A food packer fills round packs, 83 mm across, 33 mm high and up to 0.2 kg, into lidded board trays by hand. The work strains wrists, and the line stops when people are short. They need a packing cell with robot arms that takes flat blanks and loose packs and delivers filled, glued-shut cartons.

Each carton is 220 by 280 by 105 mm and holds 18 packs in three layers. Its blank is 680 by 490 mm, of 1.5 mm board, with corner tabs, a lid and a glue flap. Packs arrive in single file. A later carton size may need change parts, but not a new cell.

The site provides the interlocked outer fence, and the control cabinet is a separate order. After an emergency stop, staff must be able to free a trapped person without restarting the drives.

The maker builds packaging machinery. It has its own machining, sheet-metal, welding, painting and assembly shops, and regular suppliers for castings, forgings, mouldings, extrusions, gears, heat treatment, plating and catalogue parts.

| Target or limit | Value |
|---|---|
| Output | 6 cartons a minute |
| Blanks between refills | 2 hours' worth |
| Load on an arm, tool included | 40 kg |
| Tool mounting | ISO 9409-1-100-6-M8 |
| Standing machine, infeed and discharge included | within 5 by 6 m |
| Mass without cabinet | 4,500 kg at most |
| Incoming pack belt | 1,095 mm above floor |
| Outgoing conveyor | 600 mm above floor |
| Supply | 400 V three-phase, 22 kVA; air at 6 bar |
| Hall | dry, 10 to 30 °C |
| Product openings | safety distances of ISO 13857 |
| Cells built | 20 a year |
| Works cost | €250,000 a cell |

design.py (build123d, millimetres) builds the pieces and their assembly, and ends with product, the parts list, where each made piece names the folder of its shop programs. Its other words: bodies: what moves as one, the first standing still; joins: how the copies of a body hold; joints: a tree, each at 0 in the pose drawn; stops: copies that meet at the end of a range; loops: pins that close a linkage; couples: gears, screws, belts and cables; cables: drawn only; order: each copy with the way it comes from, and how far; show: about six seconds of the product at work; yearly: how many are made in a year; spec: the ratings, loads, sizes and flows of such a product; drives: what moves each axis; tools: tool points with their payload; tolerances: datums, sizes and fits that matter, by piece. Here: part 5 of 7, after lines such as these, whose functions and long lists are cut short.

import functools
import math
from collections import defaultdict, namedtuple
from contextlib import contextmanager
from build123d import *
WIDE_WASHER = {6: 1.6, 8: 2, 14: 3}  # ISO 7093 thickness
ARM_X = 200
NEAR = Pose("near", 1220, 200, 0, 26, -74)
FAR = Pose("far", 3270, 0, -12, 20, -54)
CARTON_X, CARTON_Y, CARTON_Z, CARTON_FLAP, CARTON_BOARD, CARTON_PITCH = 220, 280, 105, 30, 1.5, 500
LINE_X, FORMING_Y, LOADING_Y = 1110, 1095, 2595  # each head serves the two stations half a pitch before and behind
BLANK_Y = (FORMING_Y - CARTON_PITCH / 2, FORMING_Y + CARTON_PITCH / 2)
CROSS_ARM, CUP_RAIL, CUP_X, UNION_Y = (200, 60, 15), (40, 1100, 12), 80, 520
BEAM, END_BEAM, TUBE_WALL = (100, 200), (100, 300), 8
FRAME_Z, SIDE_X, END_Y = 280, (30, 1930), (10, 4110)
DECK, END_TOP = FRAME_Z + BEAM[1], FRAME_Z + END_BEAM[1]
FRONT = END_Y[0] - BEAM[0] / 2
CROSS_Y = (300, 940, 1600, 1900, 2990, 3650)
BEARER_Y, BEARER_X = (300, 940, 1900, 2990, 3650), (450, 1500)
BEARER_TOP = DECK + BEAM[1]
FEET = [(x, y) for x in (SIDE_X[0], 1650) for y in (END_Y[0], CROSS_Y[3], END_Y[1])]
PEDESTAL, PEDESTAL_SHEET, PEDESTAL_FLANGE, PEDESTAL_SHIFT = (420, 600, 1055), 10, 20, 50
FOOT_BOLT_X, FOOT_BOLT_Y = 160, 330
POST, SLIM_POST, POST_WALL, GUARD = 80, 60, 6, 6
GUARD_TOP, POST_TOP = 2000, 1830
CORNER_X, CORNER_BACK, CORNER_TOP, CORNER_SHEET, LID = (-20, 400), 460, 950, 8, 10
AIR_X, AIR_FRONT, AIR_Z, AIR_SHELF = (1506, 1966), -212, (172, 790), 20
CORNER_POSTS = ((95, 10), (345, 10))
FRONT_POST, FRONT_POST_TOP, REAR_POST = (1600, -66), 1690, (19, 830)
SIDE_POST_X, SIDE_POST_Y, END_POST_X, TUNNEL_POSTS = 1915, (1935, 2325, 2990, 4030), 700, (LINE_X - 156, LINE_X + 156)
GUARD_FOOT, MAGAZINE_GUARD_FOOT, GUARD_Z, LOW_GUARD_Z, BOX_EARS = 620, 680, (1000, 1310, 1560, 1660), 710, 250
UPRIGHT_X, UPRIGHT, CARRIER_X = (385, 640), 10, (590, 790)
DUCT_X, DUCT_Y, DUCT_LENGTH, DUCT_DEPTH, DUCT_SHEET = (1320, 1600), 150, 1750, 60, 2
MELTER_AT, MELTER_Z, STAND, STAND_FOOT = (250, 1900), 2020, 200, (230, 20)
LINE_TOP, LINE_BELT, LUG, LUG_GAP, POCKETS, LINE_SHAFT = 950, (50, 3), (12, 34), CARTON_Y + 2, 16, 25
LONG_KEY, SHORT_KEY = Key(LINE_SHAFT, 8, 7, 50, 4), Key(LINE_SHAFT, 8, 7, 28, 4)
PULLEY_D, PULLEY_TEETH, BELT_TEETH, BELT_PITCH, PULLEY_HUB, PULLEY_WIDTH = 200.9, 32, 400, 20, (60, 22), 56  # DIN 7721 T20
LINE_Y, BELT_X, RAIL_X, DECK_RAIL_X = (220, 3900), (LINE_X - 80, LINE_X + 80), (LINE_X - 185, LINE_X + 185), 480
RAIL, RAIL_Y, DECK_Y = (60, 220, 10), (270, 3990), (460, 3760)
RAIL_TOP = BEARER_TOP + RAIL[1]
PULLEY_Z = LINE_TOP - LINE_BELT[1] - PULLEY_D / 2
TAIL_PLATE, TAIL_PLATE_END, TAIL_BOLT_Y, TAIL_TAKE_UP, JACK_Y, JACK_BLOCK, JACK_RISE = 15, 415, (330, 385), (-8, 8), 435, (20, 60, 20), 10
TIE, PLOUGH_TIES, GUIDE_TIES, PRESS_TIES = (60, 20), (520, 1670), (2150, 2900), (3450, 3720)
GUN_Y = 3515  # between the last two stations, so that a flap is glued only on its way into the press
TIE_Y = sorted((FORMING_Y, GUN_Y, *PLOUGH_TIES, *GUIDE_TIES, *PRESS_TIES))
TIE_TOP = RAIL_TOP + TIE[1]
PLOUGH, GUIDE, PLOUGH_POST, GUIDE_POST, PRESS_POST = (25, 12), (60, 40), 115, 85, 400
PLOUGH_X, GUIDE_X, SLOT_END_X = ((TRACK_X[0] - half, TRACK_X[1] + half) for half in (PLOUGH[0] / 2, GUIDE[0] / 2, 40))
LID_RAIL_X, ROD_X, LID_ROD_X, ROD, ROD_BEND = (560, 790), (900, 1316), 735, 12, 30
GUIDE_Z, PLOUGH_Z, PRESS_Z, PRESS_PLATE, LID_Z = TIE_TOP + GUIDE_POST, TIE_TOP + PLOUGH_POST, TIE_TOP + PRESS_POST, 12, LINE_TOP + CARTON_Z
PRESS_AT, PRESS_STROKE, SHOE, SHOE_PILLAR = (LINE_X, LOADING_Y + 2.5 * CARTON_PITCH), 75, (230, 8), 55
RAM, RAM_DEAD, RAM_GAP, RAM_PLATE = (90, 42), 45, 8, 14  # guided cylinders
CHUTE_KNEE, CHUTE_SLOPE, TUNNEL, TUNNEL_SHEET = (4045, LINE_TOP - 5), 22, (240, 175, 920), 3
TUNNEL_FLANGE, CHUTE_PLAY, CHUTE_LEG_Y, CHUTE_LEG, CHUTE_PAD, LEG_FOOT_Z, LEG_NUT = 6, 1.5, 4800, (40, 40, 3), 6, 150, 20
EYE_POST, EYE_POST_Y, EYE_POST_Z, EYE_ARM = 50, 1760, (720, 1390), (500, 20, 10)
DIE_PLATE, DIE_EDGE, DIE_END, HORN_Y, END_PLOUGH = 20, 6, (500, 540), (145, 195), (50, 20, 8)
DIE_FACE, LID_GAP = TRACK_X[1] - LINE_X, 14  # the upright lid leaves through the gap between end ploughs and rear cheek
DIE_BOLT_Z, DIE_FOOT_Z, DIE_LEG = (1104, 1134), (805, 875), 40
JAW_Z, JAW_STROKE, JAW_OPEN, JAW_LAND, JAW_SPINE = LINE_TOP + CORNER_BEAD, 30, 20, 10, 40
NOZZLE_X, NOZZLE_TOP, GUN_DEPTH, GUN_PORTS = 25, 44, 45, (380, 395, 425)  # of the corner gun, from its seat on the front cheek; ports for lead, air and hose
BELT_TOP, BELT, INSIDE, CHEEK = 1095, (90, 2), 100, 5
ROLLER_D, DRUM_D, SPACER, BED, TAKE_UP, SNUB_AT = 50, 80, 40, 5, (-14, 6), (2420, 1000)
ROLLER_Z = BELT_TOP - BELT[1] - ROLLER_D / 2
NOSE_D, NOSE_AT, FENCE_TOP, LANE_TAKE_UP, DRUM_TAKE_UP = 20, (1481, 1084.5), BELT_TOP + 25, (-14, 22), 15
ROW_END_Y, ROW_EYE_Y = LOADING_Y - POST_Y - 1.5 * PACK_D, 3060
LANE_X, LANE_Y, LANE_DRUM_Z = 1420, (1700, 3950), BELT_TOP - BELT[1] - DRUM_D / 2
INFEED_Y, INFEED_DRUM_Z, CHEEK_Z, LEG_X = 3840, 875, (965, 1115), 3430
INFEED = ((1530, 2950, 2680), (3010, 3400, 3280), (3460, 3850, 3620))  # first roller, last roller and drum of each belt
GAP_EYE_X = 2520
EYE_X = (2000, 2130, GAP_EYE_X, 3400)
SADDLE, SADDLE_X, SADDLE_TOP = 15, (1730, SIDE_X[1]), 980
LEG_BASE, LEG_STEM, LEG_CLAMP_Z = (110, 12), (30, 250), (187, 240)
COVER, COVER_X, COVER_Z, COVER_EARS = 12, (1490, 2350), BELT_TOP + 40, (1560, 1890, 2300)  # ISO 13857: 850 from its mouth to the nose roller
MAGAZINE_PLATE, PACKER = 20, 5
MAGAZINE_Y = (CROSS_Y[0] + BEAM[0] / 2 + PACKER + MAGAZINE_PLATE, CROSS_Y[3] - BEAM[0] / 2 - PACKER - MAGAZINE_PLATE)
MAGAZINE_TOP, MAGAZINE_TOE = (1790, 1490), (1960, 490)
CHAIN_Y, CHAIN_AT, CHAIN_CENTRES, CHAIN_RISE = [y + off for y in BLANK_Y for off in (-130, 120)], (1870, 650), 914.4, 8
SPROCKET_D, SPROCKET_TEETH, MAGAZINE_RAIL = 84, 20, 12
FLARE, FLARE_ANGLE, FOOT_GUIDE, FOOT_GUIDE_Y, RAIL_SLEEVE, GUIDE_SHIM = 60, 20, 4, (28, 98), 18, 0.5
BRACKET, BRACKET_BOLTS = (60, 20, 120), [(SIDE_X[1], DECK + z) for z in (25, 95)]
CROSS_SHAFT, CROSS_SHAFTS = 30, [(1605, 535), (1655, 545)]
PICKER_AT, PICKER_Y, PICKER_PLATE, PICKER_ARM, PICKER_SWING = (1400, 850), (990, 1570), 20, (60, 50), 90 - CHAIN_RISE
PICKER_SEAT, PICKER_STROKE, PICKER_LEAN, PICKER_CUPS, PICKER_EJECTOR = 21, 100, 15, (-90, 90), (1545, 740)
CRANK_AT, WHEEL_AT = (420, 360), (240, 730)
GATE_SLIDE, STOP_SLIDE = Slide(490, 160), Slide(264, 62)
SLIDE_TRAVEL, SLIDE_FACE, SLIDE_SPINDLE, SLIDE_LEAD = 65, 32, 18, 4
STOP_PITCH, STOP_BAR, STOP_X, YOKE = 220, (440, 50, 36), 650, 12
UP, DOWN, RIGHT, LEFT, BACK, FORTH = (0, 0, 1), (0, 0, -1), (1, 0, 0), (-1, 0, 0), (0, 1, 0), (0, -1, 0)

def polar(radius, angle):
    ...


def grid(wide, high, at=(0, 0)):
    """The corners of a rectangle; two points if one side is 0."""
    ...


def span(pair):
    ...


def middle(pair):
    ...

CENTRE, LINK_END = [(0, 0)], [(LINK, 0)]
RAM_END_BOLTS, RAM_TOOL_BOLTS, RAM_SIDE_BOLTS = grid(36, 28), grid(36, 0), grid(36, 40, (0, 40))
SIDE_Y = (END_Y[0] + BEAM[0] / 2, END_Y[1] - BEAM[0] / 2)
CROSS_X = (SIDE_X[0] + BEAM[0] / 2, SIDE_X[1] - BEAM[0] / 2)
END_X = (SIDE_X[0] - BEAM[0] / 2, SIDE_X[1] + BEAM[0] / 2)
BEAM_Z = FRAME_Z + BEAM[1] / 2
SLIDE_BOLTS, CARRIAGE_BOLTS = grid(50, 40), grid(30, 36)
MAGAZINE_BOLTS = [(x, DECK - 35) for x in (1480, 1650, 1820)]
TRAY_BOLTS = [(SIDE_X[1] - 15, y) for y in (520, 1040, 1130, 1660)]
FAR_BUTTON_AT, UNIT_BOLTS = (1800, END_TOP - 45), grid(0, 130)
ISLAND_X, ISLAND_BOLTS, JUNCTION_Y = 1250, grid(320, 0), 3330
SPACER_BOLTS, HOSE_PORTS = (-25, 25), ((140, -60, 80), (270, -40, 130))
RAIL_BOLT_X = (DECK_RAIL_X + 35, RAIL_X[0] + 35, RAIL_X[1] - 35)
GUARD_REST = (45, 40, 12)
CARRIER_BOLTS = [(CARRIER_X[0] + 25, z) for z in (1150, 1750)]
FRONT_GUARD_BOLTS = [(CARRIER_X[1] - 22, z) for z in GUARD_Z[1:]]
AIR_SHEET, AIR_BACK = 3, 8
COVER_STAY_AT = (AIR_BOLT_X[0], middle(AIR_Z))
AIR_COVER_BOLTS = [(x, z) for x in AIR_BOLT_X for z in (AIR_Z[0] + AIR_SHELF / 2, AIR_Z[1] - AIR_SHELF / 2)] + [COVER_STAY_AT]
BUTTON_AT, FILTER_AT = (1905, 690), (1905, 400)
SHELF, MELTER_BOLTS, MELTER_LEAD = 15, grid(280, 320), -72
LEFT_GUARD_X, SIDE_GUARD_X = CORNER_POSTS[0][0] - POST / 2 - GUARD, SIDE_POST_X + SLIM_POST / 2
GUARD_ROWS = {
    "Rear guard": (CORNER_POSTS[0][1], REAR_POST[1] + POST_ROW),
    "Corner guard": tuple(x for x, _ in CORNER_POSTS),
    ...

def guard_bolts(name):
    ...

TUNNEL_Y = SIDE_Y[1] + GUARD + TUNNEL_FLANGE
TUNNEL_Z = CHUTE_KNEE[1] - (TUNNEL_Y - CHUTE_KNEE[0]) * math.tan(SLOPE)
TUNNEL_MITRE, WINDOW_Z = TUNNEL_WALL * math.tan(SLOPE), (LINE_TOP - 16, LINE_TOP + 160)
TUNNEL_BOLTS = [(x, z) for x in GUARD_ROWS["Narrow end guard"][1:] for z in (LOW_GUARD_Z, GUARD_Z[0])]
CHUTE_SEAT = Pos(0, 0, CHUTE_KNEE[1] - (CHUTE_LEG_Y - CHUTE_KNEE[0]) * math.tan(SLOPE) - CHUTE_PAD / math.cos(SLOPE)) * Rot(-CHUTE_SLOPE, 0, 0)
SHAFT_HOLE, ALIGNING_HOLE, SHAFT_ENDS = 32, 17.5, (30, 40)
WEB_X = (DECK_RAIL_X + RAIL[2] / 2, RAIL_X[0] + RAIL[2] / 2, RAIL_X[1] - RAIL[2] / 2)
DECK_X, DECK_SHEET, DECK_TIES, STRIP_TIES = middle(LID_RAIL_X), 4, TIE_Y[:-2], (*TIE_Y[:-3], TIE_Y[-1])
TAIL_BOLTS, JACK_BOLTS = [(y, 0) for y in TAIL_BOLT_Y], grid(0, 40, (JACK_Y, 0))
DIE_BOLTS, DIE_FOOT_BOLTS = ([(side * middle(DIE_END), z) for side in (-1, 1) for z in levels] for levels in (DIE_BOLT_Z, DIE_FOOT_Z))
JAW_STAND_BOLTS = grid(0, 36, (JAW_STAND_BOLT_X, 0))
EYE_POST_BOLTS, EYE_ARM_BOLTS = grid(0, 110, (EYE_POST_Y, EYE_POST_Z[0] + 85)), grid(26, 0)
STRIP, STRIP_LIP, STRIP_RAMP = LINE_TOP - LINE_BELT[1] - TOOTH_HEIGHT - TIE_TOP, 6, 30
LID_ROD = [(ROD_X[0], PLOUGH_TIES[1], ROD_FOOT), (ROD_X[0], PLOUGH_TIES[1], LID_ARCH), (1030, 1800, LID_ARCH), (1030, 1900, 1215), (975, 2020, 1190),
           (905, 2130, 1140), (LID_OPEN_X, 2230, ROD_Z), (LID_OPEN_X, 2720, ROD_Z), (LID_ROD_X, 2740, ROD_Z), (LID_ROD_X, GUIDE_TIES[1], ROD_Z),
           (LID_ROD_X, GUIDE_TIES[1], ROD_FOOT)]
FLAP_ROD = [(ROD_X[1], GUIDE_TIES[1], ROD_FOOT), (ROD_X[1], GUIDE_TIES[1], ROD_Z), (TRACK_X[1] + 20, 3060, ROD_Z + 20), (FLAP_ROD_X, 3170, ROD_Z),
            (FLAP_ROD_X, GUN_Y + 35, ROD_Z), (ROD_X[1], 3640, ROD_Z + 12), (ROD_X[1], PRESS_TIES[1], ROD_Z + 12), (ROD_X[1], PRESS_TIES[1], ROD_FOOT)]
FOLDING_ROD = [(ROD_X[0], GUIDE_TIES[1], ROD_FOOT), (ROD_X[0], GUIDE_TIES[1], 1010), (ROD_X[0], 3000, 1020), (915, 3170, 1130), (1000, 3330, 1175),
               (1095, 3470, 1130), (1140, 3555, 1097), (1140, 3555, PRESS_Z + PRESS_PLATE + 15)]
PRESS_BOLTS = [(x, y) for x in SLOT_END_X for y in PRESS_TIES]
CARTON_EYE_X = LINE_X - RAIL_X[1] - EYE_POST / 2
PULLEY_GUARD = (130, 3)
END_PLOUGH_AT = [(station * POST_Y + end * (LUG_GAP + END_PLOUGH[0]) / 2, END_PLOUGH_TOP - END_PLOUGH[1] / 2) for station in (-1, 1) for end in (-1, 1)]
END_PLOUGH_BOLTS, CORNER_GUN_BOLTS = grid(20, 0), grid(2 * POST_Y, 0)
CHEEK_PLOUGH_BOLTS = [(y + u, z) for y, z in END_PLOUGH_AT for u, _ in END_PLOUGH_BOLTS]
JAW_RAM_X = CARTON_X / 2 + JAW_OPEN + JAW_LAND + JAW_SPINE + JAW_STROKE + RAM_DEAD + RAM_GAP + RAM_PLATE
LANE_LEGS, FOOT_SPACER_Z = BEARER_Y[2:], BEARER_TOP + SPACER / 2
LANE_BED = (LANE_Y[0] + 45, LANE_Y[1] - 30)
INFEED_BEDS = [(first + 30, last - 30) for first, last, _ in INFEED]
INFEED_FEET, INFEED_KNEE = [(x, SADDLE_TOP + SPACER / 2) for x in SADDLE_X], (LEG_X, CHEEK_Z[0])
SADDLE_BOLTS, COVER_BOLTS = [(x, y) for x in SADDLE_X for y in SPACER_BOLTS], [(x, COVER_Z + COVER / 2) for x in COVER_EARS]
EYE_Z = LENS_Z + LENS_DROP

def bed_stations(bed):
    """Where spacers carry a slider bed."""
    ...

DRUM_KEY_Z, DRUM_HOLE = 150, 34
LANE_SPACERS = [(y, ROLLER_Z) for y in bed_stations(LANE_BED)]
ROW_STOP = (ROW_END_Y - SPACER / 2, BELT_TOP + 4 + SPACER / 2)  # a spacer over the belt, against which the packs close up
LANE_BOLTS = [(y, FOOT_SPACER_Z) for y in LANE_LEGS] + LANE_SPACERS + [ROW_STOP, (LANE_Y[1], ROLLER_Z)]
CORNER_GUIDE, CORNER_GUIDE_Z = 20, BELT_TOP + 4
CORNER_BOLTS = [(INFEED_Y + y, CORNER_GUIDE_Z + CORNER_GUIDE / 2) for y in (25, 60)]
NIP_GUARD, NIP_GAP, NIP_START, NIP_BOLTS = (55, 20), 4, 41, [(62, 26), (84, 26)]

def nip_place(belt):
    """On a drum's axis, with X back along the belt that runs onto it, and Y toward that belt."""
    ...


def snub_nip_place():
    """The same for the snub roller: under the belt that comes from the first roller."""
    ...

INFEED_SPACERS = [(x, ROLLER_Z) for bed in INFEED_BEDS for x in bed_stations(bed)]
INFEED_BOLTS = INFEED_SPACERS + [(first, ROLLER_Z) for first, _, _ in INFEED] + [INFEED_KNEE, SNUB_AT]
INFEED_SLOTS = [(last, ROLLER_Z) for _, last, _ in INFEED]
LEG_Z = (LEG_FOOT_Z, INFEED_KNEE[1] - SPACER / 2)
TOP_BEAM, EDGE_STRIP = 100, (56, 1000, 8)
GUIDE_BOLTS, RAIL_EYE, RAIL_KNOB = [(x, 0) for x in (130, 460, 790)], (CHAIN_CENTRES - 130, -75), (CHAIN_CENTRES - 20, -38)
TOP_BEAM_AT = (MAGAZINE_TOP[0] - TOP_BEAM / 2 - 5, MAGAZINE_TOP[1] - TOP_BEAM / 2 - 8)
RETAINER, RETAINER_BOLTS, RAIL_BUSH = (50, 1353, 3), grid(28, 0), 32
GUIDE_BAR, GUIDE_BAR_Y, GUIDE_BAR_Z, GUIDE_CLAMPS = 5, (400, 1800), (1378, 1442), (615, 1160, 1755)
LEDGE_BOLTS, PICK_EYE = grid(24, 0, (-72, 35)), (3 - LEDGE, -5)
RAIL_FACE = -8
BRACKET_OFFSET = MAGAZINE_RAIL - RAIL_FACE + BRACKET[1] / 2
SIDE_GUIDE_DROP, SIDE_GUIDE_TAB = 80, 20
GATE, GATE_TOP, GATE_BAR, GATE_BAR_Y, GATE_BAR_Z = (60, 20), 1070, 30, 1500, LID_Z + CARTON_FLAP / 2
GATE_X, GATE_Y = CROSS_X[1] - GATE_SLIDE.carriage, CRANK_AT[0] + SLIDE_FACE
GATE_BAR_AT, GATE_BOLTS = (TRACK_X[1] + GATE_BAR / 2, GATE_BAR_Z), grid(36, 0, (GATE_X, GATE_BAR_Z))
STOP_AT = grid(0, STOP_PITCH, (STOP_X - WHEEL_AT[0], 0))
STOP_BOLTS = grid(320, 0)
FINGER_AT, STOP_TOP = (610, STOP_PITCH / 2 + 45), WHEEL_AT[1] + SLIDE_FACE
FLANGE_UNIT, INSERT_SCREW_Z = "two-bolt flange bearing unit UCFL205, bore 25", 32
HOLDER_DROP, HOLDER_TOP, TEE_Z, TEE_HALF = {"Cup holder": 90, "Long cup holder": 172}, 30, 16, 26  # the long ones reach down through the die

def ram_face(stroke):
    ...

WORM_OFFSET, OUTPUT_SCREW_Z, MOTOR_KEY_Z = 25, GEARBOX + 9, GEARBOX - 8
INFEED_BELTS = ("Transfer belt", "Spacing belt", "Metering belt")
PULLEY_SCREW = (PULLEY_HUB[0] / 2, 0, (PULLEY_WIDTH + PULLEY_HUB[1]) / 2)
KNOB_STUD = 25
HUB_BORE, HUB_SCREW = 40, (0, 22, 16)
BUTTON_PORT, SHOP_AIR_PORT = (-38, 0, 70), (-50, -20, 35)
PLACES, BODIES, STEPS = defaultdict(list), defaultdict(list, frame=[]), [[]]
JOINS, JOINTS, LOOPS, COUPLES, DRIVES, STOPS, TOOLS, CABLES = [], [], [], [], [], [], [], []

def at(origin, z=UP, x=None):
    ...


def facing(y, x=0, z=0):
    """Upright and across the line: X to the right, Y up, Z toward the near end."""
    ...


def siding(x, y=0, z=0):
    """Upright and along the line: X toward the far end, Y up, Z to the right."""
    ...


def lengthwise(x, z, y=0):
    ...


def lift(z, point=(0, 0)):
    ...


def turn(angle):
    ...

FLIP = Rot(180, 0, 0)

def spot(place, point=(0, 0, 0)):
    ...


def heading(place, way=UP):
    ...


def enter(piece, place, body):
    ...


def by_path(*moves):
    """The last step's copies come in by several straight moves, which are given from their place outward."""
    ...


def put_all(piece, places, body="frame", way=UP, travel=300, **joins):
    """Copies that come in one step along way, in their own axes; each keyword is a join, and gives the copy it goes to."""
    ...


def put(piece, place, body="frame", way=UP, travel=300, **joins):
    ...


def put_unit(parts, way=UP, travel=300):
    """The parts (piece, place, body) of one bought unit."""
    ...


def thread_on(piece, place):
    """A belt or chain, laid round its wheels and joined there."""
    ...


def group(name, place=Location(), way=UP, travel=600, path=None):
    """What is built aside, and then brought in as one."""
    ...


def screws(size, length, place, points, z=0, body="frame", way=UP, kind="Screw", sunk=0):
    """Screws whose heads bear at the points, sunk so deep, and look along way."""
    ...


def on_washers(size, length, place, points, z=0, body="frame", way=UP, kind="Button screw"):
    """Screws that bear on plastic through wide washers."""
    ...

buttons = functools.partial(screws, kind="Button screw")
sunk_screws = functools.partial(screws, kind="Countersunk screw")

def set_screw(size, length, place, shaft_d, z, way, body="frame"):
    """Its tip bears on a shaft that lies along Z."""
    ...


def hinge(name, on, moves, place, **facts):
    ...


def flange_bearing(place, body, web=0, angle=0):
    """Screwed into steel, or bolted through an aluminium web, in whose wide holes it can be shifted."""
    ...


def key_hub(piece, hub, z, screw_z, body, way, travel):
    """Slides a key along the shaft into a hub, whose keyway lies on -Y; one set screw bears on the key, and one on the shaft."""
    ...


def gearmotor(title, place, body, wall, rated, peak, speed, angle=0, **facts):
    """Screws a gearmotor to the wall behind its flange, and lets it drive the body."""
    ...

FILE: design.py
def ram(title, place, stroke, on, body, way):
    """A guided cylinder, which gives 290 N at 6 bar; gives the face of its tool plate."""
    parts = put_unit([(f"{title} body", place, on), (f"{title} rod", place, body)], way)
    JOINTS.append({"name": body, "type": "slide", "on": on, "moves": body, "at": spot(place, (0, 0, stroke + RAM_DEAD - 5)), "axis": heading(place), "range": [0, stroke]})
    STOPS.extend({"joint": body, "at": end, "between": parts[::-1]} for end in (0, stroke))
    DRIVES.append({"joint": body, "by": parts, "rated": 290, "peak": 290, "speed": 500, "brake": False})
    return place * lift(ram_face(stroke))


def fit_eye(piece, place, length):
    put(piece, place, travel=60)
    screws(5, length, place, CENTRE, 20)


def fit_bent_rod(piece, place, feet, under, body="frame"):
    """Clamps each threaded foot of a rod between two nuts. feet: its place and the level of its plate's upper face."""
    with group(piece.lower(), travel=100):
        put(piece, place, body)
        put_all("Nut M12", [place * lift(top, foot) for foot, top in feet], body, DOWN, 50)
    put_all("Nut M12", [place * lift(under, foot) * FLIP for foot, _ in feet], body, travel=25)


def fit_cups(places, body, holder="Cup holder"):
    """Sprung cups under a rail; gives the seats of their hose fittings."""
    holders = put_all(holder, places, body, DOWN, HOLDER_DROP[holder])
    put_all("Holder nut", [place * lift(CUP_RAIL[2]) for place in places], body, travel=25)
    lips = put_all("Suction cup", [place * lift(-HOLDER_DROP[holder]) for place in places], body, DOWN, 20)
    JOINS.extend([lip, stem, "press"] for lip, stem in zip(lips, holders))
    return [place * lift(HOLDER_TOP) for place in places]


def belted(follower, driver, wheel, driving_wheel, belt, **facts):
    COUPLES.append({"follows": follower, "drive": driver, "between": [wheel, driving_wheel], "belt": belt, **facts})


# ---------------------------------------------------------------- Frame
PADS = defaultdict(list)


def fit_frame():
    ends = [put("End beam", siding(0, y, FRAME_Z + END_BEAM[1] / 2), way=BACK) for y in END_Y]
    for beam, y in zip(ends, END_Y):
        put("End beam cap", siding(END_X[1], y, FRAME_Z + END_BEAM[1] / 2), weld=beam)
        put("End beam cap", siding(END_X[0], y, FRAME_Z + END_BEAM[1] / 2) * FLIP, weld=beam)
    sides = [put(name, lengthwise(x, BEAM_Z), way=BACK, travel=400, weld=ends) for name, x in zip(("Rear side beam", "Front side beam"), SIDE_X)]
    cross = {y: put("Magazine beam" if y in (CROSS_Y[0], CROSS_Y[3]) else "Cross beam", siding(0, y, BEAM_Z), way=BACK, weld=sides) for y in CROSS_Y}
    for x, y in FEET:
        beam = ends[END_Y.index(y)] if y in END_Y else sides[0] if x in SIDE_X else cross[y]
        put("Foot plate", Pos(x, y, FRAME_Z), way=DOWN, travel=100, weld=beam)
    for end in (DUCT_Y + DUCT_LENGTH, DUCT_Y + 2 * DUCT_LENGTH):
        put("Cable duct", facing(end), way=FORTH, travel=100, weld=[cross[y] for y in CROSS_Y if -BEAM[0] / 2 < end - y < DUCT_LENGTH + BEAM[0] / 2])
    for y in BEARER_Y:
        put("Bearer", siding(0, y, DECK + BEAM[1] / 2), way=BACK, weld=cross[y])
    for y, below in zip(PICKER_Y, CROSS_Y[1:]):
        put("Picker stand", facing(y), way=BACK, weld=cross[below])
    for arm in (NEAR, FAR):
        for y in (arm.y + PEDESTAL_SHIFT - FOOT_BOLT_Y, arm.y + PEDESTAL_SHIFT + FOOT_BOLT_Y):
            below = [cross[y], sides[0]]
            if arm.riser:
                below = put("Riser", siding(ARM_X, y, DECK + arm.riser / 2), way=BACK, weld=below)
            PADS[arm.name].append(put("Pedestal pad", Pos(ARM_X, y, DECK + arm.riser), weld=below))
    put_all("Rail bracket", [Pos(SIDE_X[1], y + BRACKET_OFFSET, DECK) for y in CHAIN_Y], weld=sides[1])
    foot = put("Melter foot", lift(DECK, MELTER_AT), weld=cross[MELTER_AT[1]])
    stand = put("Melter stand", Pos(*MELTER_AT), weld=foot)
    put("Melter shelf", lift(MELTER_Z, MELTER_AT), weld=stand)
    box = put("Corner box", lift(END_TOP), weld=ends[0])
    put("Corner sill", siding(CORNER_X[1] - 2 * CORNER_SHEET), way=BACK, travel=400, weld=[box, ends[0]])
    lid = put("Corner lid", lift(CORNER_TOP - LID), weld=box)
    posts = put_all("Corner post", [Pos(*point) for point in CORNER_POSTS], weld=lid)
    put("Upright", facing(CARRIER_Y), weld=posts[1])
    back = put("Air box back", facing(FRONT), weld=ends[0])
    put("Air box floor", lift(AIR_Z[0]), way=FORTH, weld=back)
    put("Air box stay", facing(FRONT - AIR_BACK, *COVER_STAY_AT), weld=back)
    top = put("Air box top", lift(AIR_Z[1] - AIR_SHELF), weld=back)
    posts.append(put("Front post", Pos(*FRONT_POST), weld=top))
    stations = [(REAR_POST, sides[0])] + [((x, SIDE_POST_Y[-1]), ends[1]) for x in (END_POST_X, *TUNNEL_POSTS)] + [((SIDE_POST_X, y), sides[1]) for y in SIDE_POST_Y]
    slim = [put("Guard post", Pos(*point) * turn(90 * (point[0] in TUNNEL_POSTS)), weld=beam) for point, beam in stations]
    for post, y, z in zip(slim[-len(SIDE_POST_Y)::2], SIDE_POST_Y[::2], (MAGAZINE_GUARD_FOOT, GUARD_FOOT)):
        put("Guard rest", Pos(SIDE_GUARD_X + GUARD_REST[0] / 2, y, z), way=RIGHT, weld=post)
    stand = put("Infeed post", Pos(SIDE_X[1], INFEED_Y), weld=sides[1])
    put("Infeed saddle", Pos(0, INFEED_Y, SADDLE_TOP - SADDLE), weld=stand)
    for post, point, z in zip(posts, (*CORNER_POSTS, FRONT_POST), (POST_TOP, POST_TOP, FRONT_POST_TOP)):
        put("Post cap", lift(z, point), press=post)
    for post, (point, _) in zip(slim, stations):
        put("Slim post cap", lift(POST_TOP, point), press=post)
    for k, point in enumerate(FEET, 1):
        with group(f"foot {k}", way=DOWN, travel=60):
            put("Levelling foot", Pos(*point))
            put("Foot nut", lift(FRAME_Z - 40, point) * FLIP, way=DOWN)


CARRIER_Y = FRONT_POST[1] + POST / 2 + GUARD
LEFT_BOX = at((LEFT_GUARD_X, CORNER_POSTS[0][1], middle(GUARD_Z[1:3])), LEFT, UP)
RIGHT_BOX = at((CROSS_X[1], JUNCTION_Y, BEAM_Z), LEFT, BACK)
BUTTON_PLACE, FILTER_PLACE = (facing(FRONT - AIR_BACK, *point) for point in (BUTTON_AT, FILTER_AT))
FAR_BUTTON_PLACE = at((FAR_BUTTON_AT[0], END_Y[1] + BEAM[0] / 2, FAR_BUTTON_AT[1]), BACK, UP)  # for the infeed and the discharge
ISLAND_PLACE, MELTER_PLACE = Pos(ISLAND_X, END_Y[0] - 15, END_TOP), lift(MELTER_Z, MELTER_AT)


def fit_services():
    for piece, place in (("Stop button", BUTTON_PLACE), ("Stop button", FAR_BUTTON_PLACE), ("Air unit", FILTER_PLACE)):
        put(piece, place)
        screws(6, 12, place, UNIT_BOLTS, 5)
    for place in (BUTTON_PLACE, FAR_BUTTON_PLACE):
        put("Cable gland", place * at(BUTTON_PORT, LEFT), travel=30)
    put("Air inlet", FILTER_PLACE * at(SHOP_AIR_PORT, LEFT), travel=30)
    put("Air box cover", lift(AIR_Z[0]), way=FORTH)
    buttons(6, 12, facing(AIR_FRONT), AIR_COVER_BOLTS, AIR_SHEET)
    put("Valve island", ISLAND_PLACE)
    screws(6, 25, ISLAND_PLACE, ISLAND_BOLTS, 14)
    put("Terminal box", RIGHT_BOX, way=FORTH, travel=1500)
    screws(6, 12, RIGHT_BOX, grid(BOX_EARS, 0), 4)
    with group("hot melt unit"):
        put("Hot melt unit", MELTER_PLACE)
        put("Cable gland", MELTER_PLACE * FLIP)
    screws(10, 30, MELTER_PLACE, MELTER_BOLTS, -SHELF, way=DOWN)


def fit_guards():
    carrier = facing(CARRIER_Y + UPRIGHT)
    put("Guard carrier", carrier, way=BACK, travel=1000)
    buttons(8, 20, carrier, CARRIER_BOLTS, 2 * UPRIGHT)
    front = facing(CARRIER_Y)
    put("Front guard", front, way=BACK, travel=1300)
    on_washers(6, 16, front, FRONT_GUARD_BOLTS, GUARD)
    on_washers(6, 16, front, guard_bolts("Front guard"), way=DOWN)
    rear, (box_row, post_row) = siding(LEFT_GUARD_X), GUARD_ROWS["Rear guard"]
    put("Rear guard", rear, way=LEFT, travel=1100)
    on_washers(6, 16, rear, [(post_row, z) for z in GUARD_Z], GUARD)
    on_washers(6, 16, rear, [(box_row, GUARD_Z[0]), (box_row, GUARD_Z[-1])], way=DOWN)
    put("Terminal box", LEFT_BOX)
    screws(6, 16, LEFT_BOX, grid(BOX_EARS, 0), 4)
    for name, y in (("Corner guard", CORNER_POSTS[0][1] + POST / 2), ("Narrow end guard", SIDE_Y[1]), ("Wide end guard", SIDE_Y[1])):
        put(name, facing(y + GUARD), way=BACK, travel=1400)
        on_washers(6, 16, facing(y + GUARD), [point for point in guard_bolts(name) if point not in TUNNEL_BOLTS], way=DOWN)
    with group("discharge", way=BACK):
        chute = put("Chute", siding(LINE_X - TUNNEL[0] / 2))
        flange = put("Tunnel flange", facing(TUNNEL_Y))
        put("Tunnel", at((LINE_X, TUNNEL_Y, TUNNEL_Z), (0, *polar(1, -CHUTE_SLOPE)), LEFT) * lift(-TUNNEL_MITRE), way=(0, *polar(1, 45)), weld=[flange, chute])
        floor = Pos(LINE_X, CHUTE_LEG_Y)
        leg = put("Chute leg", floor, way=DOWN, weld=put("Chute pad", floor * CHUTE_SEAT, way=DOWN, weld=chute))
        put("Chute leg end", floor * lift(LEG_FOOT_Z), way=DOWN, travel=100, weld=leg)
        with group("chute foot", way=DOWN, travel=60):
            put("Leg foot", floor)
            put("Lock nut", floor * lift(LEG_FOOT_Z) * FLIP, way=DOWN)
    buttons(6, 20, facing(TUNNEL_Y), TUNNEL_BOLTS, way=DOWN)
    for name in ("Magazine guard", "Side guard", "Infeed guard"):
        put(name, siding(SIDE_GUARD_X), way=BACK, travel=1400)
        on_washers(6, 16, siding(SIDE_GUARD_X), guard_bolts(name), GUARD)


# ---------------------------------------------------------------- Size adjusters
def fit_slide(title, place, slide, body):
    spindle = f"{body} spindle"
    frame, carriage, screw = put_unit([(f"{title} frame", place, "frame"), (f"{title} carriage", place, body), (f"{title} spindle", place, spindle)])
    turns = 360 * SLIDE_TRAVEL / SLIDE_LEAD
    hinge(spindle, "frame", spindle, place, range=[-turns, turns], holds_by=[screw, carriage])
    JOINTS.append({"name": body, "type": "slide", "on": "frame", "moves": body, "at": spot(place, (0, 0, -slide.carriage)), "axis": heading(place),
                   "range": [-SLIDE_TRAVEL, SLIDE_TRAVEL]})
    STOPS.extend({"joint": body, "at": end, "between": [carriage, frame]} for end in (-SLIDE_TRAVEL, SLIDE_TRAVEL))
    COUPLES.append({"follows": body, "drive": spindle, "ratio": -SLIDE_LEAD / 360, "between": [carriage, screw], "unit": True})
    return place * at((0, SLIDE_FACE, -slide.carriage), BACK, RIGHT)


def fit_handle(piece, place, slide, body):
    hub = place * lift(slide.spindle - HUB_BORE)
    put(piece, hub, f"{body} spindle")
    set_screw(8, 12, hub, SLIDE_SPINDLE, HUB_SCREW[2], BACK, f"{body} spindle")


def fit_end_stop():
    place, body = facing(FRONT, *WHEEL_AT), "end stop"
    with group("end stop slide", path=[(0, 90, 0), (400, 0, 0), (0, 0, 1500)]):
        table = fit_slide("Stop slide", place, STOP_SLIDE, body)
        put("Stop yoke", table, body)
        screws(8, 25, table, CARRIAGE_BOLTS, YOKE, body)
        for point in STOP_AT:
            put("Stop bar", table * lift(YOKE, point), body)
            on_washers(6, 50, table * lift(YOKE, point), STOP_BOLTS, STOP_BAR[2], body, kind="Screw")
    buttons(8, 25, place, SLIDE_BOLTS, CORNER_SHEET)
    fit_handle("Handwheel", place, STOP_SLIDE, body)


def fit_blank_gate():
    place, body = at((CROSS_X[1], *CRANK_AT), RIGHT, DOWN), "blank gate"
    with group("blank gate slide", path=[(-170, 0, 0), (0, 200, 0), (-500, 0, 0), (0, 0, 1800)]):
        table = fit_slide("Gate slide", place, GATE_SLIDE, body) * turn(180)
        put("Blank gate", table, body)
        screws(8, 35, table, CARRIAGE_BOLTS, GATE[1], body)
    screws(8, 120, place, SLIDE_BOLTS, BEAM[0])
    fit_handle("Hand crank", place * turn(90), GATE_SLIDE, body)


def fit_forming_station():
    """The die, and what the two adjusters carry under and over it."""
    body, face = "blank gate", facing(GATE_Y + 2 * GATE[1])
    with group("gate bar"):
        put("Gate arm", face, body)
        put("Gate bar", lengthwise(*GATE_BAR_AT), body)
        screws(12, 45, face, [GATE_BAR_AT], GATE[1], body)
    screws(8, 35, face, GATE_BOLTS, 0, body, DOWN)
    fit_die()
    fit_bent_rod("Stop finger", Pos(WHEEL_AT[0], FRONT + STOP_SLIDE.carriage, STOP_TOP), [(FINGER_AT, YOKE)], 0, "end stop")


# ---------------------------------------------------------------- Carton line
LINE_MOTOR = at((RAIL_X[0], LINE_Y[1], PULLEY_Z), LEFT, FORTH)
GUN_PLACE, PRESS_PLACE = Pos(SLOT_END_X[1], GUN_Y, GUIDE_Z), at((*PRESS_AT, PRESS_Z), DOWN, BACK)
SENSOR_POST = Pos(RAIL_X[1] + EYE_POST / 2, EYE_POST_Y)
CARTON_EYE = SENSOR_POST * Pos(CARTON_EYE_X, 0, EYE_POST_Z[1] + EYE_ARM[2])
PLOUGH_BOLTS, TRACK_BOLTS, PRESS_GUIDE_BOLTS = ([(x, y) for x in xs for y in ys] for xs, ys in (
    (PLOUGH_X + LID_RAIL_X, PLOUGH_TIES), (GUIDE_X + LID_RAIL_X, GUIDE_TIES), (PLOUGH_X, PRESS_TIES)))
PILLARS = {"Plough pillar": PLOUGH_BOLTS, "Guide pillar": TRACK_BOLTS + PRESS_GUIDE_BOLTS + [(SLOT_END_X[1], GUN_Y)], "Press pillar": PRESS_BOLTS}
DIE_SIDES = {"rear": Pos(LINE_X, FORMING_Y) * turn(180), "front": Pos(LINE_X, FORMING_Y)}  # X points away from the cartons
JAW_RAMS = {name: side * at((JAW_RAM_X, 0, JAW_Z), LEFT, FORTH) for name, side in DIE_SIDES.items()}
CORNER_GUN = siding(LINE_X + DIE_FACE + DIE_PLATE, FORMING_Y, DIE_BOLT_Z[0])
TAIL_SEATS = [siding(RAIL_X[0] + RAIL[2], 0, PULLEY_Z), siding(RAIL_X[1] - RAIL[2], 0, PULLEY_Z) * FLIP]


def fit_take_up(seat):
    """Plate and jack screw on the inner face of a rail."""
    put("Take-up plate", seat, travel=60)
    screws(14, 45, seat, TAIL_BOLTS, TAIL_PLATE)
    for piece, z in (("Wide washer M14", RAIL[2]), ("Nut M14", RAIL[2] + WIDE_WASHER[14])):
        put_all(piece, [seat * lift(-z, point) * FLIP for point in TAIL_BOLTS], travel=25)
    put("Jack block", seat, travel=60)
    buttons(8, 25, seat, JACK_BOLTS, -RAIL[2], way=DOWN)
    screws(10, 40, seat, [(TAIL_PLATE_END + 40, 0, JACK_RISE)], way=RIGHT)


def fit_jaws():
    for name, place in JAW_RAMS.items():
        body = f"{name} jaw"
        with group(body, travel=600):
            face = ram("Jaw cylinder", place, JAW_STROKE, "frame", body, BACK)
            put("Corner jaw", DIE_SIDES[name] * Pos(CARTON_X / 2 + JAW_OPEN, 0, JAW_Z), body, LEFT)
            screws(8, 55, face, RAM_TOOL_BOLTS, JAW_SPINE, body)
        screws(6, 55, place, [(x, RAM[1] / 2, z) for x, z in RAM_SIDE_BOLTS], way=BACK)


def fit_die():
    """Each half is built on the bench, and set to the mandrels in its screws' play."""
    for name, side in DIE_SIDES.items():
        cheek = side * at((DIE_FACE + DIE_PLATE, 0, 0), LEFT, FORTH)
        with group(f"{name} die half", travel=600):
            put(f"{name.title()} die cheek", cheek)
            put_all("Die upright", [side * facing(y + DIE_PLATE / 2) for _, y in grid(0, sum(DIE_END))], way=RIGHT)
            sunk_screws(8, 40, cheek, DIE_BOLTS, DIE_PLATE)
            if name == "front":
                put_all("End plough", [cheek * lift(DIE_PLATE, point) for point in END_PLOUGH_AT])
                sunk_screws(6, 40, cheek, CHEEK_PLOUGH_BOLTS, way=DOWN)
                put("Corner gun", CORNER_GUN)
                screws(6, 55, CORNER_GUN, CORNER_GUN_BOLTS, GUN_DEPTH)
        screws(6, 50, side * siding(span(RAIL_X) / 2), DIE_FOOT_BOLTS, DIE_LEG)
        by_path(heading(side, (52, 0, 0)), (0, -20, 0), (0, 0, 900))


def fit_closer():
    """Folding rods, glue gun and lid press."""
    fit_bent_rod("Flap rod", Location(), [(FLAP_ROD[0], TIE_TOP), (FLAP_ROD[-1], TIE_TOP)], RAIL_TOP)
    put("Glue gun", GUN_PLACE)
    fit_bent_rod("Folding rod", Location(), [(FOLDING_ROD[0], TIE_TOP)], RAIL_TOP)
    put("Nut M12", lift(PRESS_Z, FOLDING_ROD[-1]) * FLIP, way=DOWN, travel=50)
    with group("lid press"):
        put("Lid press plate", lift(PRESS_Z))
        face = ram("Press cylinder", PRESS_PLACE, PRESS_STROKE, "frame", "lid press", UP)
        screws(6, 25, PRESS_PLACE, RAM_END_BOLTS, -PRESS_PLATE, way=DOWN)
        put_all("Shoe pillar", [face * Pos(*point) for point in RAM_TOOL_BOLTS], "lid press")
        put("Press shoe", siding(LINE_X - SHOE[0] / 2), "lid press", FORTH)
        sunk_screws(8, 25, face, RAM_TOOL_BOLTS, SHOE_PILLAR + SHOE[1], "lid press")
    buttons(8, 25, Location(), PRESS_BOLTS, PRESS_Z + PRESS_PLATE)
    put("Nut M12", lift(PRESS_Z + PRESS_PLATE, FOLDING_ROD[-1]), travel=25)

def fit_line():
    tail, head = "line tail", "carton line"
    with group("carton line", travel=2000):
        put("Drive rail", lengthwise(RAIL_X[0], BEARER_TOP))
        gearmotor("Servo gearmotor", LINE_MOTOR, head, RAIL[2], 80, 200, 900)
        for y in TIE_Y:
            with group(f"tie at {y}"):
                put("Line tie", Pos(0, y, RAIL_TOP))
                for piece, points in PILLARS.items():
                    if feet := [point for point in points if point[1] == y]:
                        put_all(piece, [lift(TIE_TOP, point) for point in feet])
                        screws(8, 35, Location(), feet, RAIL_TOP, way=DOWN)
                for side in DIE_SIDES.values() if y == FORMING_Y else ():
                    put("Jaw stand", side * lift(TIE_TOP))
                    screws(8, 35, side, JAW_STAND_BOLTS, RAIL_TOP, way=DOWN)
        put("Line rail", lengthwise(RAIL_X[1], BEARER_TOP), way=FORTH)
        put("Deck rail", lengthwise(DECK_RAIL_X, BEARER_TOP), way=FORTH)
        screws(6, 35, Location(), [(x, y) for x in WEB_X for y in TIE_Y], TIE_TOP)
        put("Sensor post", SENSOR_POST)
        screws(6, 60, siding(RAIL_X[1]), EYE_POST_BOLTS, EYE_POST)
        units = [(at((RAIL_X[0] + RAIL[2], LINE_Y[0], PULLEY_Z), LEFT, FORTH), tail), (siding(RAIL_X[1] - RAIL[2], LINE_Y[0], PULLEY_Z), tail),
                 (siding(RAIL_X[1], LINE_Y[1], PULLEY_Z), head)]
        for seat, (place, _) in zip(TAIL_SEATS, units):
            fit_take_up(seat)
            flange_bearing(place * turn(90), tail, angle=-90)
        flange_bearing(*units[-1], RAIL[2])
        pulleys = []
        for y, body, shaft, end in zip(LINE_Y, (tail, head), ("Tail shaft", "Head shaft"), SHAFT_ENDS):
            places = [at((x, y, PULLEY_Z), RIGHT, UP) for x in BELT_X]
            pulleys.append(put_all("Line pulley", places, body, RIGHT)[0])
            put(shaft, at((RAIL_X[1] + end, y, PULLEY_Z), LEFT, DOWN), body, DOWN, 600)
            for place, way in zip(places, (1, -1)):
                key_hub("Long key", place * turn(-90), PULLEY_HUB[1], PULLEY_SCREW[2], body, way, 77)
        for place, body in units:
            set_screw(6, 8, place, LINE_SHAFT, INSERT_SCREW_Z, BACK, body)
        key_hub("Long key", LINE_MOTOR, MOTOR_KEY_Z, OUTPUT_SCREW_Z, head, 1, 70)
    screws(8, 20, Location(), [(x, y) for x in RAIL_BOLT_X for y in BEARER_Y if y > DECK_Y[0] or x > RAIL_X[0]], BEARER_TOP + RAIL[2])
    put_all("Wear strip", [lengthwise(x, TIE_TOP) for x in BELT_X], way=BACK)
    strip_bolts = [(x, y) for x in BELT_X for y in STRIP_TIES]
    sunk_screws(6, 55, Location(), strip_bolts, TIE_TOP + STRIP)
    for piece, z in (("Wide washer M6", RAIL_TOP), ("Lock nut M6", RAIL_TOP - WIDE_WASHER[6])):  # each strip's fourth nut is tight, and the others only snug
        put_all(piece, [lift(z, point) * FLIP for point in strip_bolts], travel=25)
    belts = [thread_on("Lugged belt", siding(x, 0, PULLEY_Z)) for x in BELT_X]
    hinge(tail, "frame", tail, at((middle(RAIL_X), LINE_Y[0], PULLEY_Z), LEFT))
    belted(tail, head, *pulleys, belts[0])
    for x in BELT_X:
        put("Pulley guard", siding(x - PULLEY_GUARD[0] / 2), way=BACK, travel=500)
        buttons(6, 12, lengthwise(x, END_TOP - 35, SIDE_Y[0]), [(u, 0) for u in SPACER_BOLTS], PULLEY_GUARD[1])
    put("Deck plate", Pos(DECK_X, 0, TIE_TOP))
    buttons(6, 16, Location(), [(DECK_X, y) for y in DECK_TIES], TIE_TOP + DECK_SHEET)
    fit_jaws()
    put_all("Flap plough", [Pos(x, 0, PLOUGH_Z) for x in PLOUGH_X + LID_RAIL_X])
    sunk_screws(8, 25, Location(), PLOUGH_BOLTS, PLOUGH_Z + PLOUGH[1])
    for piece, xs in (("Carton guide", GUIDE_X), ("Lid guide", LID_RAIL_X), ("Press guide", PLOUGH_X)):
        put_all(piece, [Pos(x, 0, GUIDE_Z) for x in xs])
    sunk_screws(8, 55, Location(), TRACK_BOLTS, GUIDE_Z + GUIDE[1])
    sunk_screws(8, 25, Location(), PRESS_GUIDE_BOLTS, GUIDE_Z + PLOUGH[1])
    fit_bent_rod("Lid rod", Location(), [(LID_ROD[0], TIE_TOP), (LID_ROD[-1], TIE_TOP + DECK_SHEET)], RAIL_TOP)
    put("Sensor arm", SENSOR_POST * lift(EYE_POST_Z[1]))
    screws(6, 20, SENSOR_POST, EYE_ARM_BOLTS, EYE_POST_Z[1] + EYE_ARM[2])
    fit_eye("Pack photocell", CARTON_EYE, 30)  # no carton, no load


# ---------------------------------------------------------------- Product lane and infeed
CHEEK_OUT = INSIDE / 2 + CHEEK
LANE_MOTOR = siding(LANE_X + CHEEK_OUT, LANE_Y[0], LANE_DRUM_Z)
INFEED_MOTORS = [facing(INFEED_Y - CHEEK_OUT, x, INFEED_DRUM_Z) for _, _, x in INFEED]
INFEED_EYES = [lengthwise(x, EYE_Z, INFEED_Y + CHEEK_OUT) for x in EYE_X]
ROW_EYE = siding(LANE_X + CHEEK_OUT, ROW_EYE_Y, EYE_Z)  # dark for longer than a passing pack: the row is full


def fit_drum(title, motor, body, *ratings):
    gearmotor(title, motor, body, CHEEK, *ratings)
    with group(f"{body} drum", motor, DOWN, 300):
        place = motor * lift(-CHEEK_OUT) * turn(-90)
        drum = put("Drive drum", place, body)
        put("Long key", place * at((LINE_SHAFT / 2 - LONG_KEY.sunk, 0, DRUM_KEY_Z), RIGHT, UP), body, travel=20, press=drum)
    set_screw(8, 10, motor, LINE_SHAFT, OUTPUT_SCREW_Z, BACK, body)
    return drum


def fit_roller(place, body, title="Roller"):
    hinge(body, "frame", body, place)
    return put_unit([(f"{title} axle", place, "frame"), (f"{title} shell", place, body)], DOWN)[1]


def fit_bed(piece, plane, bed):
    place = plane * at((bed[0], ROLLER_Z + SPACER / 2, 0), BACK, RIGHT)
    put(piece, place)
    sunk_screws(5, 16, place, [(x - bed[0], 0) for x in bed_stations(bed)], BED)


def fit_lane():
    plane, body = siding(LANE_X), "product lane"
    feet, upper = LANE_BOLTS[:len(LANE_LEGS)], LANE_BOLTS[len(LANE_LEGS):]
    put_all("Conveyor spacer", [plane * Pos(*point) for point in feet], way=BACK)
    screws(8, 50, Location(), [(LANE_X + u, y) for u in SPACER_BOLTS for y in LANE_LEGS], BEARER_TOP + SPACER)
    with group("product lane", travel=1500):
        put("Lane cheek", plane * lift(INSIDE / 2))
        drum = fit_drum("Lane gearmotor", LANE_MOTOR, body, 28, 50, 560)
        put_all("Conveyor spacer", [plane * Pos(*point) for point in LANE_SPACERS], way=DOWN)
        roller = fit_roller(plane * Pos(LANE_Y[1], ROLLER_Z), "lane roller")
        fit_bed("Lane bed", plane, LANE_BED)
        put("Conveyor spacer", plane * Pos(*ROW_STOP), way=DOWN)
        buttons(8, 16, plane, upper, CHEEK_OUT)
        belted("lane roller", body, roller, drum, thread_on("Lane belt", plane))
        put("Lane fence", plane * lift(-CHEEK_OUT), way=DOWN)
        buttons(8, 16, plane, upper, -CHEEK_OUT, way=DOWN)
        put("Corner guide", Pos(LANE_X, INFEED_Y, CORNER_GUIDE_Z))
        buttons(5, 16, plane, CORNER_BOLTS, -CHEEK_OUT, way=DOWN)
        fit_eye("Pack photocell", ROW_EYE, 25)
    buttons(8, 16, plane, feet, CHEEK_OUT)
    buttons(8, 16, plane, feet, -CHEEK_OUT, way=DOWN)


def fit_infeed():
    plane, upper = facing(INFEED_Y), INFEED_BOLTS + INFEED_SLOTS
    put_all("Conveyor spacer", [plane * Pos(*point) for point in INFEED_FEET], way=BACK)
    screws(8, 55, Pos(0, INFEED_Y), SADDLE_BOLTS, SADDLE_TOP + SPACER)
    with group("infeed", travel=1800):
        put("Infeed cheek", plane * lift(INSIDE / 2))
        drums = [fit_drum("Infeed gearmotor", motor, belt.lower(), 20, 36, 840) for motor, belt in zip(INFEED_MOTORS, INFEED_BELTS)]
        with group("infeed leg", way=BACK):
            leg = Pos(LEG_X, INFEED_Y)
            put("Leg stem", leg * lift(LEG_BASE[1]), weld=put("Leg base", leg))
            put("Infeed leg", leg)
            put("Leg knob", leg * facing(-LEG_STEM[0] / 2 - KNOB_STUD, 0, LEG_CLAMP_Z[0]), travel=40)
            set_screw(10, 20, leg, LEG_STEM[0], LEG_CLAMP_Z[1], FORTH)
            put("Conveyor spacer", plane * Pos(*INFEED_KNEE), way=BACK)
            screws(8, 55, leg, [(0, u) for u in SPACER_BOLTS], LEG_Z[1] + SPACER)
        put_all("Conveyor spacer", [plane * Pos(*point) for point in INFEED_SPACERS], way=DOWN)
        rollers = {x: fit_roller(plane * Pos(x, ROLLER_Z), f"roller at {x}") for belt in INFEED for x in belt[:2]}
        snub = fit_roller(plane * Pos(*SNUB_AT), "snub roller")
        nose = fit_roller(plane * Pos(*NOSE_AT), "nose roller", "Nose roller")
        buttons(8, 16, plane, upper, CHEEK_OUT)
        buttons(5, 16, plane, [NOSE_AT], CHEEK_OUT)
        for name, drum, bed, stations in zip(INFEED_BELTS, drums, INFEED_BEDS, INFEED):
            fit_bed("Long infeed bed" if bed is INFEED_BEDS[0] else "Short infeed bed", plane, bed)
            belt = thread_on(name, plane)
            for x in stations[:2]:
                belted(f"roller at {x}", name.lower(), rollers[x], drum, belt)
            if stations[0] < SNUB_AT[0]:
                belted("snub roller", name.lower(), snub, drum, belt, crossed=True)
                belted("nose roller", name.lower(), nose, drum, belt)
        with group("rear infeed cheek", plane, DOWN):
            put("Infeed cheek", plane * lift(-CHEEK_OUT))
            for nip in (*map(nip_place, INFEED), snub_nip_place()):
                put("Nip guard", plane * nip * lift(-INSIDE / 2))
                buttons(5, 16, plane * nip, NIP_BOLTS, -CHEEK_OUT, way=DOWN)
        buttons(8, 16, plane, upper, -CHEEK_OUT, way=DOWN)
        buttons(5, 16, plane, [NOSE_AT], -CHEEK_OUT, way=DOWN)
        for x, place in zip(EYE_X, INFEED_EYES):
            fit_eye("Gap photocell" if x == GAP_EYE_X else "Pack photocell", place, 25)
        put("Reflector", plane * Pos(GAP_EYE_X, EYE_Z, CHEEK_OUT))
        buttons(5, 12, plane, [(GAP_EYE_X, EYE_Z)], CHEEK_OUT + 8)
    put("Infeed cover", Pos(0, INFEED_Y, COVER_Z))
    for side in (-1, 1):
        buttons(8, 16, plane, INFEED_FEET, side * CHEEK_OUT, way=(0, 0, side))
        buttons(5, 16, plane, COVER_BOLTS, side * CHEEK_OUT, way=(0, 0, side))


# ---------------------------------------------------------------- Blank magazine
MAGAZINE_MOTOR = at((CHAIN_AT[0], MAGAZINE_Y[0], CHAIN_AT[1]), BACK, UP)
CHAIN_PLACES = [facing(y, *CHAIN_AT) * turn(CHAIN_RISE) for y in CHAIN_Y]
MAGAZINE_EYES = [place * (lift(RAIL_FACE + RAIL_SLEEVE, RAIL_EYE) * turn(180) if k % 2 else lift(RAIL_FACE - MAGAZINE_RAIL, RAIL_EYE) * FLIP)
                 for k, place in enumerate(CHAIN_PLACES)]
PICK_EYES = [place * lift(RAIL_FACE, PICK_EYE) * turn(180) for place in CHAIN_PLACES[1::2]]


def fit_chain_rail(place, idler):
    rail = put("Magazine rail", place * lift(RAIL_FACE - MAGAZINE_RAIL))
    put("Rail bush", place * lift(RAIL_FACE - MAGAZINE_RAIL), press=rail)
    put("Chain guide", place * lift(RAIL_FACE))
    on_washers(6, 25, place, GUIDE_BOLTS, RAIL_FACE + 15)
    tip = place * Pos(CHAIN_CENTRES, 0)
    wheel = put_unit([("Idler hub", tip, "frame"), ("Idler sprocket", tip, idler)])[1]
    screws(12, 40, tip, CENTRE, -RAIL_FACE)
    put("Nut M12", tip * lift(RAIL_FACE - MAGAZINE_RAIL) * FLIP)
    hinge(idler, "frame", idler, tip * FLIP)
    put("Rail knob", place * at((*RAIL_KNOB, RAIL_FACE - MAGAZINE_RAIL / 2), FORTH))
    return wheel


def fit_stack_guides():
    inner, outer = siding(TOP_BEAM_AT[0] - TOP_BEAM / 2 - RETAINER[2], 0, TOP_BEAM_AT[1]), siding(TOP_BEAM_AT[0] + TOP_BEAM / 2)
    for y in BLANK_Y:
        put("Blank retainer", inner * Pos(y, 0), way=DOWN)
        buttons(6, 12, inner * Pos(y, 0), RETAINER_BOLTS, way=DOWN)
    with group("side guides", way=RIGHT):
        bar = put("Side guide bar", outer)
        for piece, side in (("Side guide", -1), ("Far side guide", 1)):
            put_all(piece, [Pos(outer.position.X + GUIDE_BAR, y + side * LUG_GAP / 2, GUIDE_BAR_Z[0] - SIDE_GUIDE_DROP) for y in BLANK_Y], way=DOWN, weld=bar)
    put_all("Clamp lever", [outer * Pos(y, middle(GUIDE_BAR_Z), GUIDE_BAR) for y in GUIDE_CLAMPS], travel=30)


def fit_foot_guides():
    """On the outer sides of each stack's two rails, 281 apart."""
    for k, rail in enumerate(CHAIN_PLACES):
        way, z = (DOWN, RAIL_FACE - MAGAZINE_RAIL) if k % 2 else (UP, RAIL_FACE)
        packing = [("Guide shim", GUIDE_SHIM)] + ([] if k % 2 else [("Rail sleeve", RAIL_SLEEVE)])
        for piece, length in packing:
            put_all(piece, [rail * at((*point, z), way) for point in LEDGE_BOLTS], travel=30)
            z += way[2] * length
        put("Foot guide", rail * at((0, FOOT_GUIDE_Y[k % 2], z), (0, way[2], 0), RIGHT), way=FORTH, travel=60)
        screws(5, 16 if k % 2 else 35, rail, LEDGE_BOLTS, z + way[2] * FOOT_GUIDE, way=way)


def fit_magazine():
    body, (near, far), (beam_x, beam_z) = "magazine", MAGAZINE_Y, TOP_BEAM_AT
    sides = [facing(near), facing(far + MAGAZINE_PLATE)]
    slope = Vector(MAGAZINE_TOP) - Vector(MAGAZINE_TOE)
    for piece in ("Drip tray", "Far drip tray"):
        put(piece, lift(DECK), travel=600)
    buttons(6, 12, lift(DECK), TRAY_BOLTS, 3)
    with group("magazine", travel=1700):
        plates = put_all("Magazine plate", sides)
        beam = put("Magazine top beam", lengthwise(beam_x, beam_z), way=BACK, weld=plates)
        for plate, side, z in zip(plates, sides, (EDGE_STRIP[0] / 2, MAGAZINE_PLATE - EDGE_STRIP[0] / 2)):
            edge = Vector(MAGAZINE_TOE) + slope / 2 + Vector(0, 0, z)
            put("Magazine edge", side * at(edge, (slope.Y, -slope.X, 0), UP), weld=plate)
        put_all("Blank finger", [Pos(beam_x - 10, y, beam_z + TOP_BEAM / 2) for y in (near + 240, far - 240)], weld=beam)
        gearmotor("Magazine gearmotor", MAGAZINE_MOTOR, body, MAGAZINE_PLATE, 55, 90, 140)
        outboard = at((CHAIN_AT[0], far + MAGAZINE_PLATE, CHAIN_AT[1]), BACK, UP)
        flange_bearing(outboard, body, angle=-135)
        put_all("Cross shaft", [lengthwise(*point) for point in CROSS_SHAFTS], way=FORTH)
        screws(10, 40, sides[0], CROSS_SHAFTS, MAGAZINE_PLATE)
        screws(10, 40, sides[1], CROSS_SHAFTS, way=DOWN)
        fit_stack_guides()
    for point in MAGAZINE_BOLTS:
        screws(8, 35, sides[0], [point], way=DOWN)
        screws(8, 35, sides[1], [point], MAGAZINE_PLATE)
    put_all("Magazine packer", [side * lift(z, point) for side, z in zip(sides, (MAGAZINE_PLATE, -PACKER)) for point in MAGAZINE_BOLTS])
    by_path((0, 0, 40), (-100, 0, 0), (0, 0, 60))
    idlers = []
    for k, (y, place, eye) in reversed(list(enumerate(zip(CHAIN_Y, CHAIN_PLACES, MAGAZINE_EYES), 1))):
        with group(f"magazine rail {k}", path=[(0, -20, 0), (0, 0, 300), (600, 0, 0)]):
            idlers.insert(0, fit_chain_rail(place, f"idler {k}"))
            if k % 2:
                fit_eye("Photocell", eye, 30)
            else:
                put("Rail sleeve", place * lift(RAIL_FACE, RAIL_EYE), travel=30)
                fit_eye("Photocell", eye, 50)
                fit_eye("Photocell", PICK_EYES[k // 2 - 1], 30)
        screws(12, 30, facing(y), BRACKET_BOLTS, RAIL_FACE)  # tightened once the shaft has lined up the bushes
    hubs = [facing(y, *CHAIN_AT) * turn(-90) for y in CHAIN_Y]
    sprockets = [enter("Drive sprocket", hub, body) for hub in hubs]
    STEPS[-1].append({"put": sprockets, "path": [(0, -20, 0), (0, 0, 300), (1300, 0, 0)]})
    put("Magazine shaft", lengthwise(*CHAIN_AT, near + 5), body, travel=1600)
    key_hub("Long key", MAGAZINE_MOTOR, MOTOR_KEY_Z, OUTPUT_SCREW_Z, body, 1, 70)
    set_screw(6, 8, outboard * turn(-135), LINE_SHAFT, INSERT_SCREW_Z, BACK, body)
    for k, (hub, place) in enumerate(zip(hubs, CHAIN_PLACES)):
        key_hub("Short key", hub, 11.5, 15, body, 1, 40)
        belted(f"idler {k + 1}", body, idlers[k], sprockets[k], thread_on("Magazine chain", place))
    fit_foot_guides()


# ---------------------------------------------------------------- Blank picker
PICKER_MOTOR = lengthwise(*PICKER_AT, PICKER_Y[0]) * turn(-PICKER_LEAN)
PICKER_HUBS = [facing(y, *PICKER_AT) * turn(CHAIN_RISE) for y in BLANK_Y]
PICKER_RAMS = [hub * at((-40, PICKER_SEAT + RAM[1] / 2, 0), RIGHT, DOWN) for hub in PICKER_HUBS]
PICKER_BARS = [place * lift(ram_face(PICKER_STROKE) + CUP_RAIL[2]) * turn(90) * FLIP for place in PICKER_RAMS]
PICKER_VACUUM = facing(PICKER_Y[0] - PICKER_PLATE, *PICKER_EJECTOR) * turn(-90)
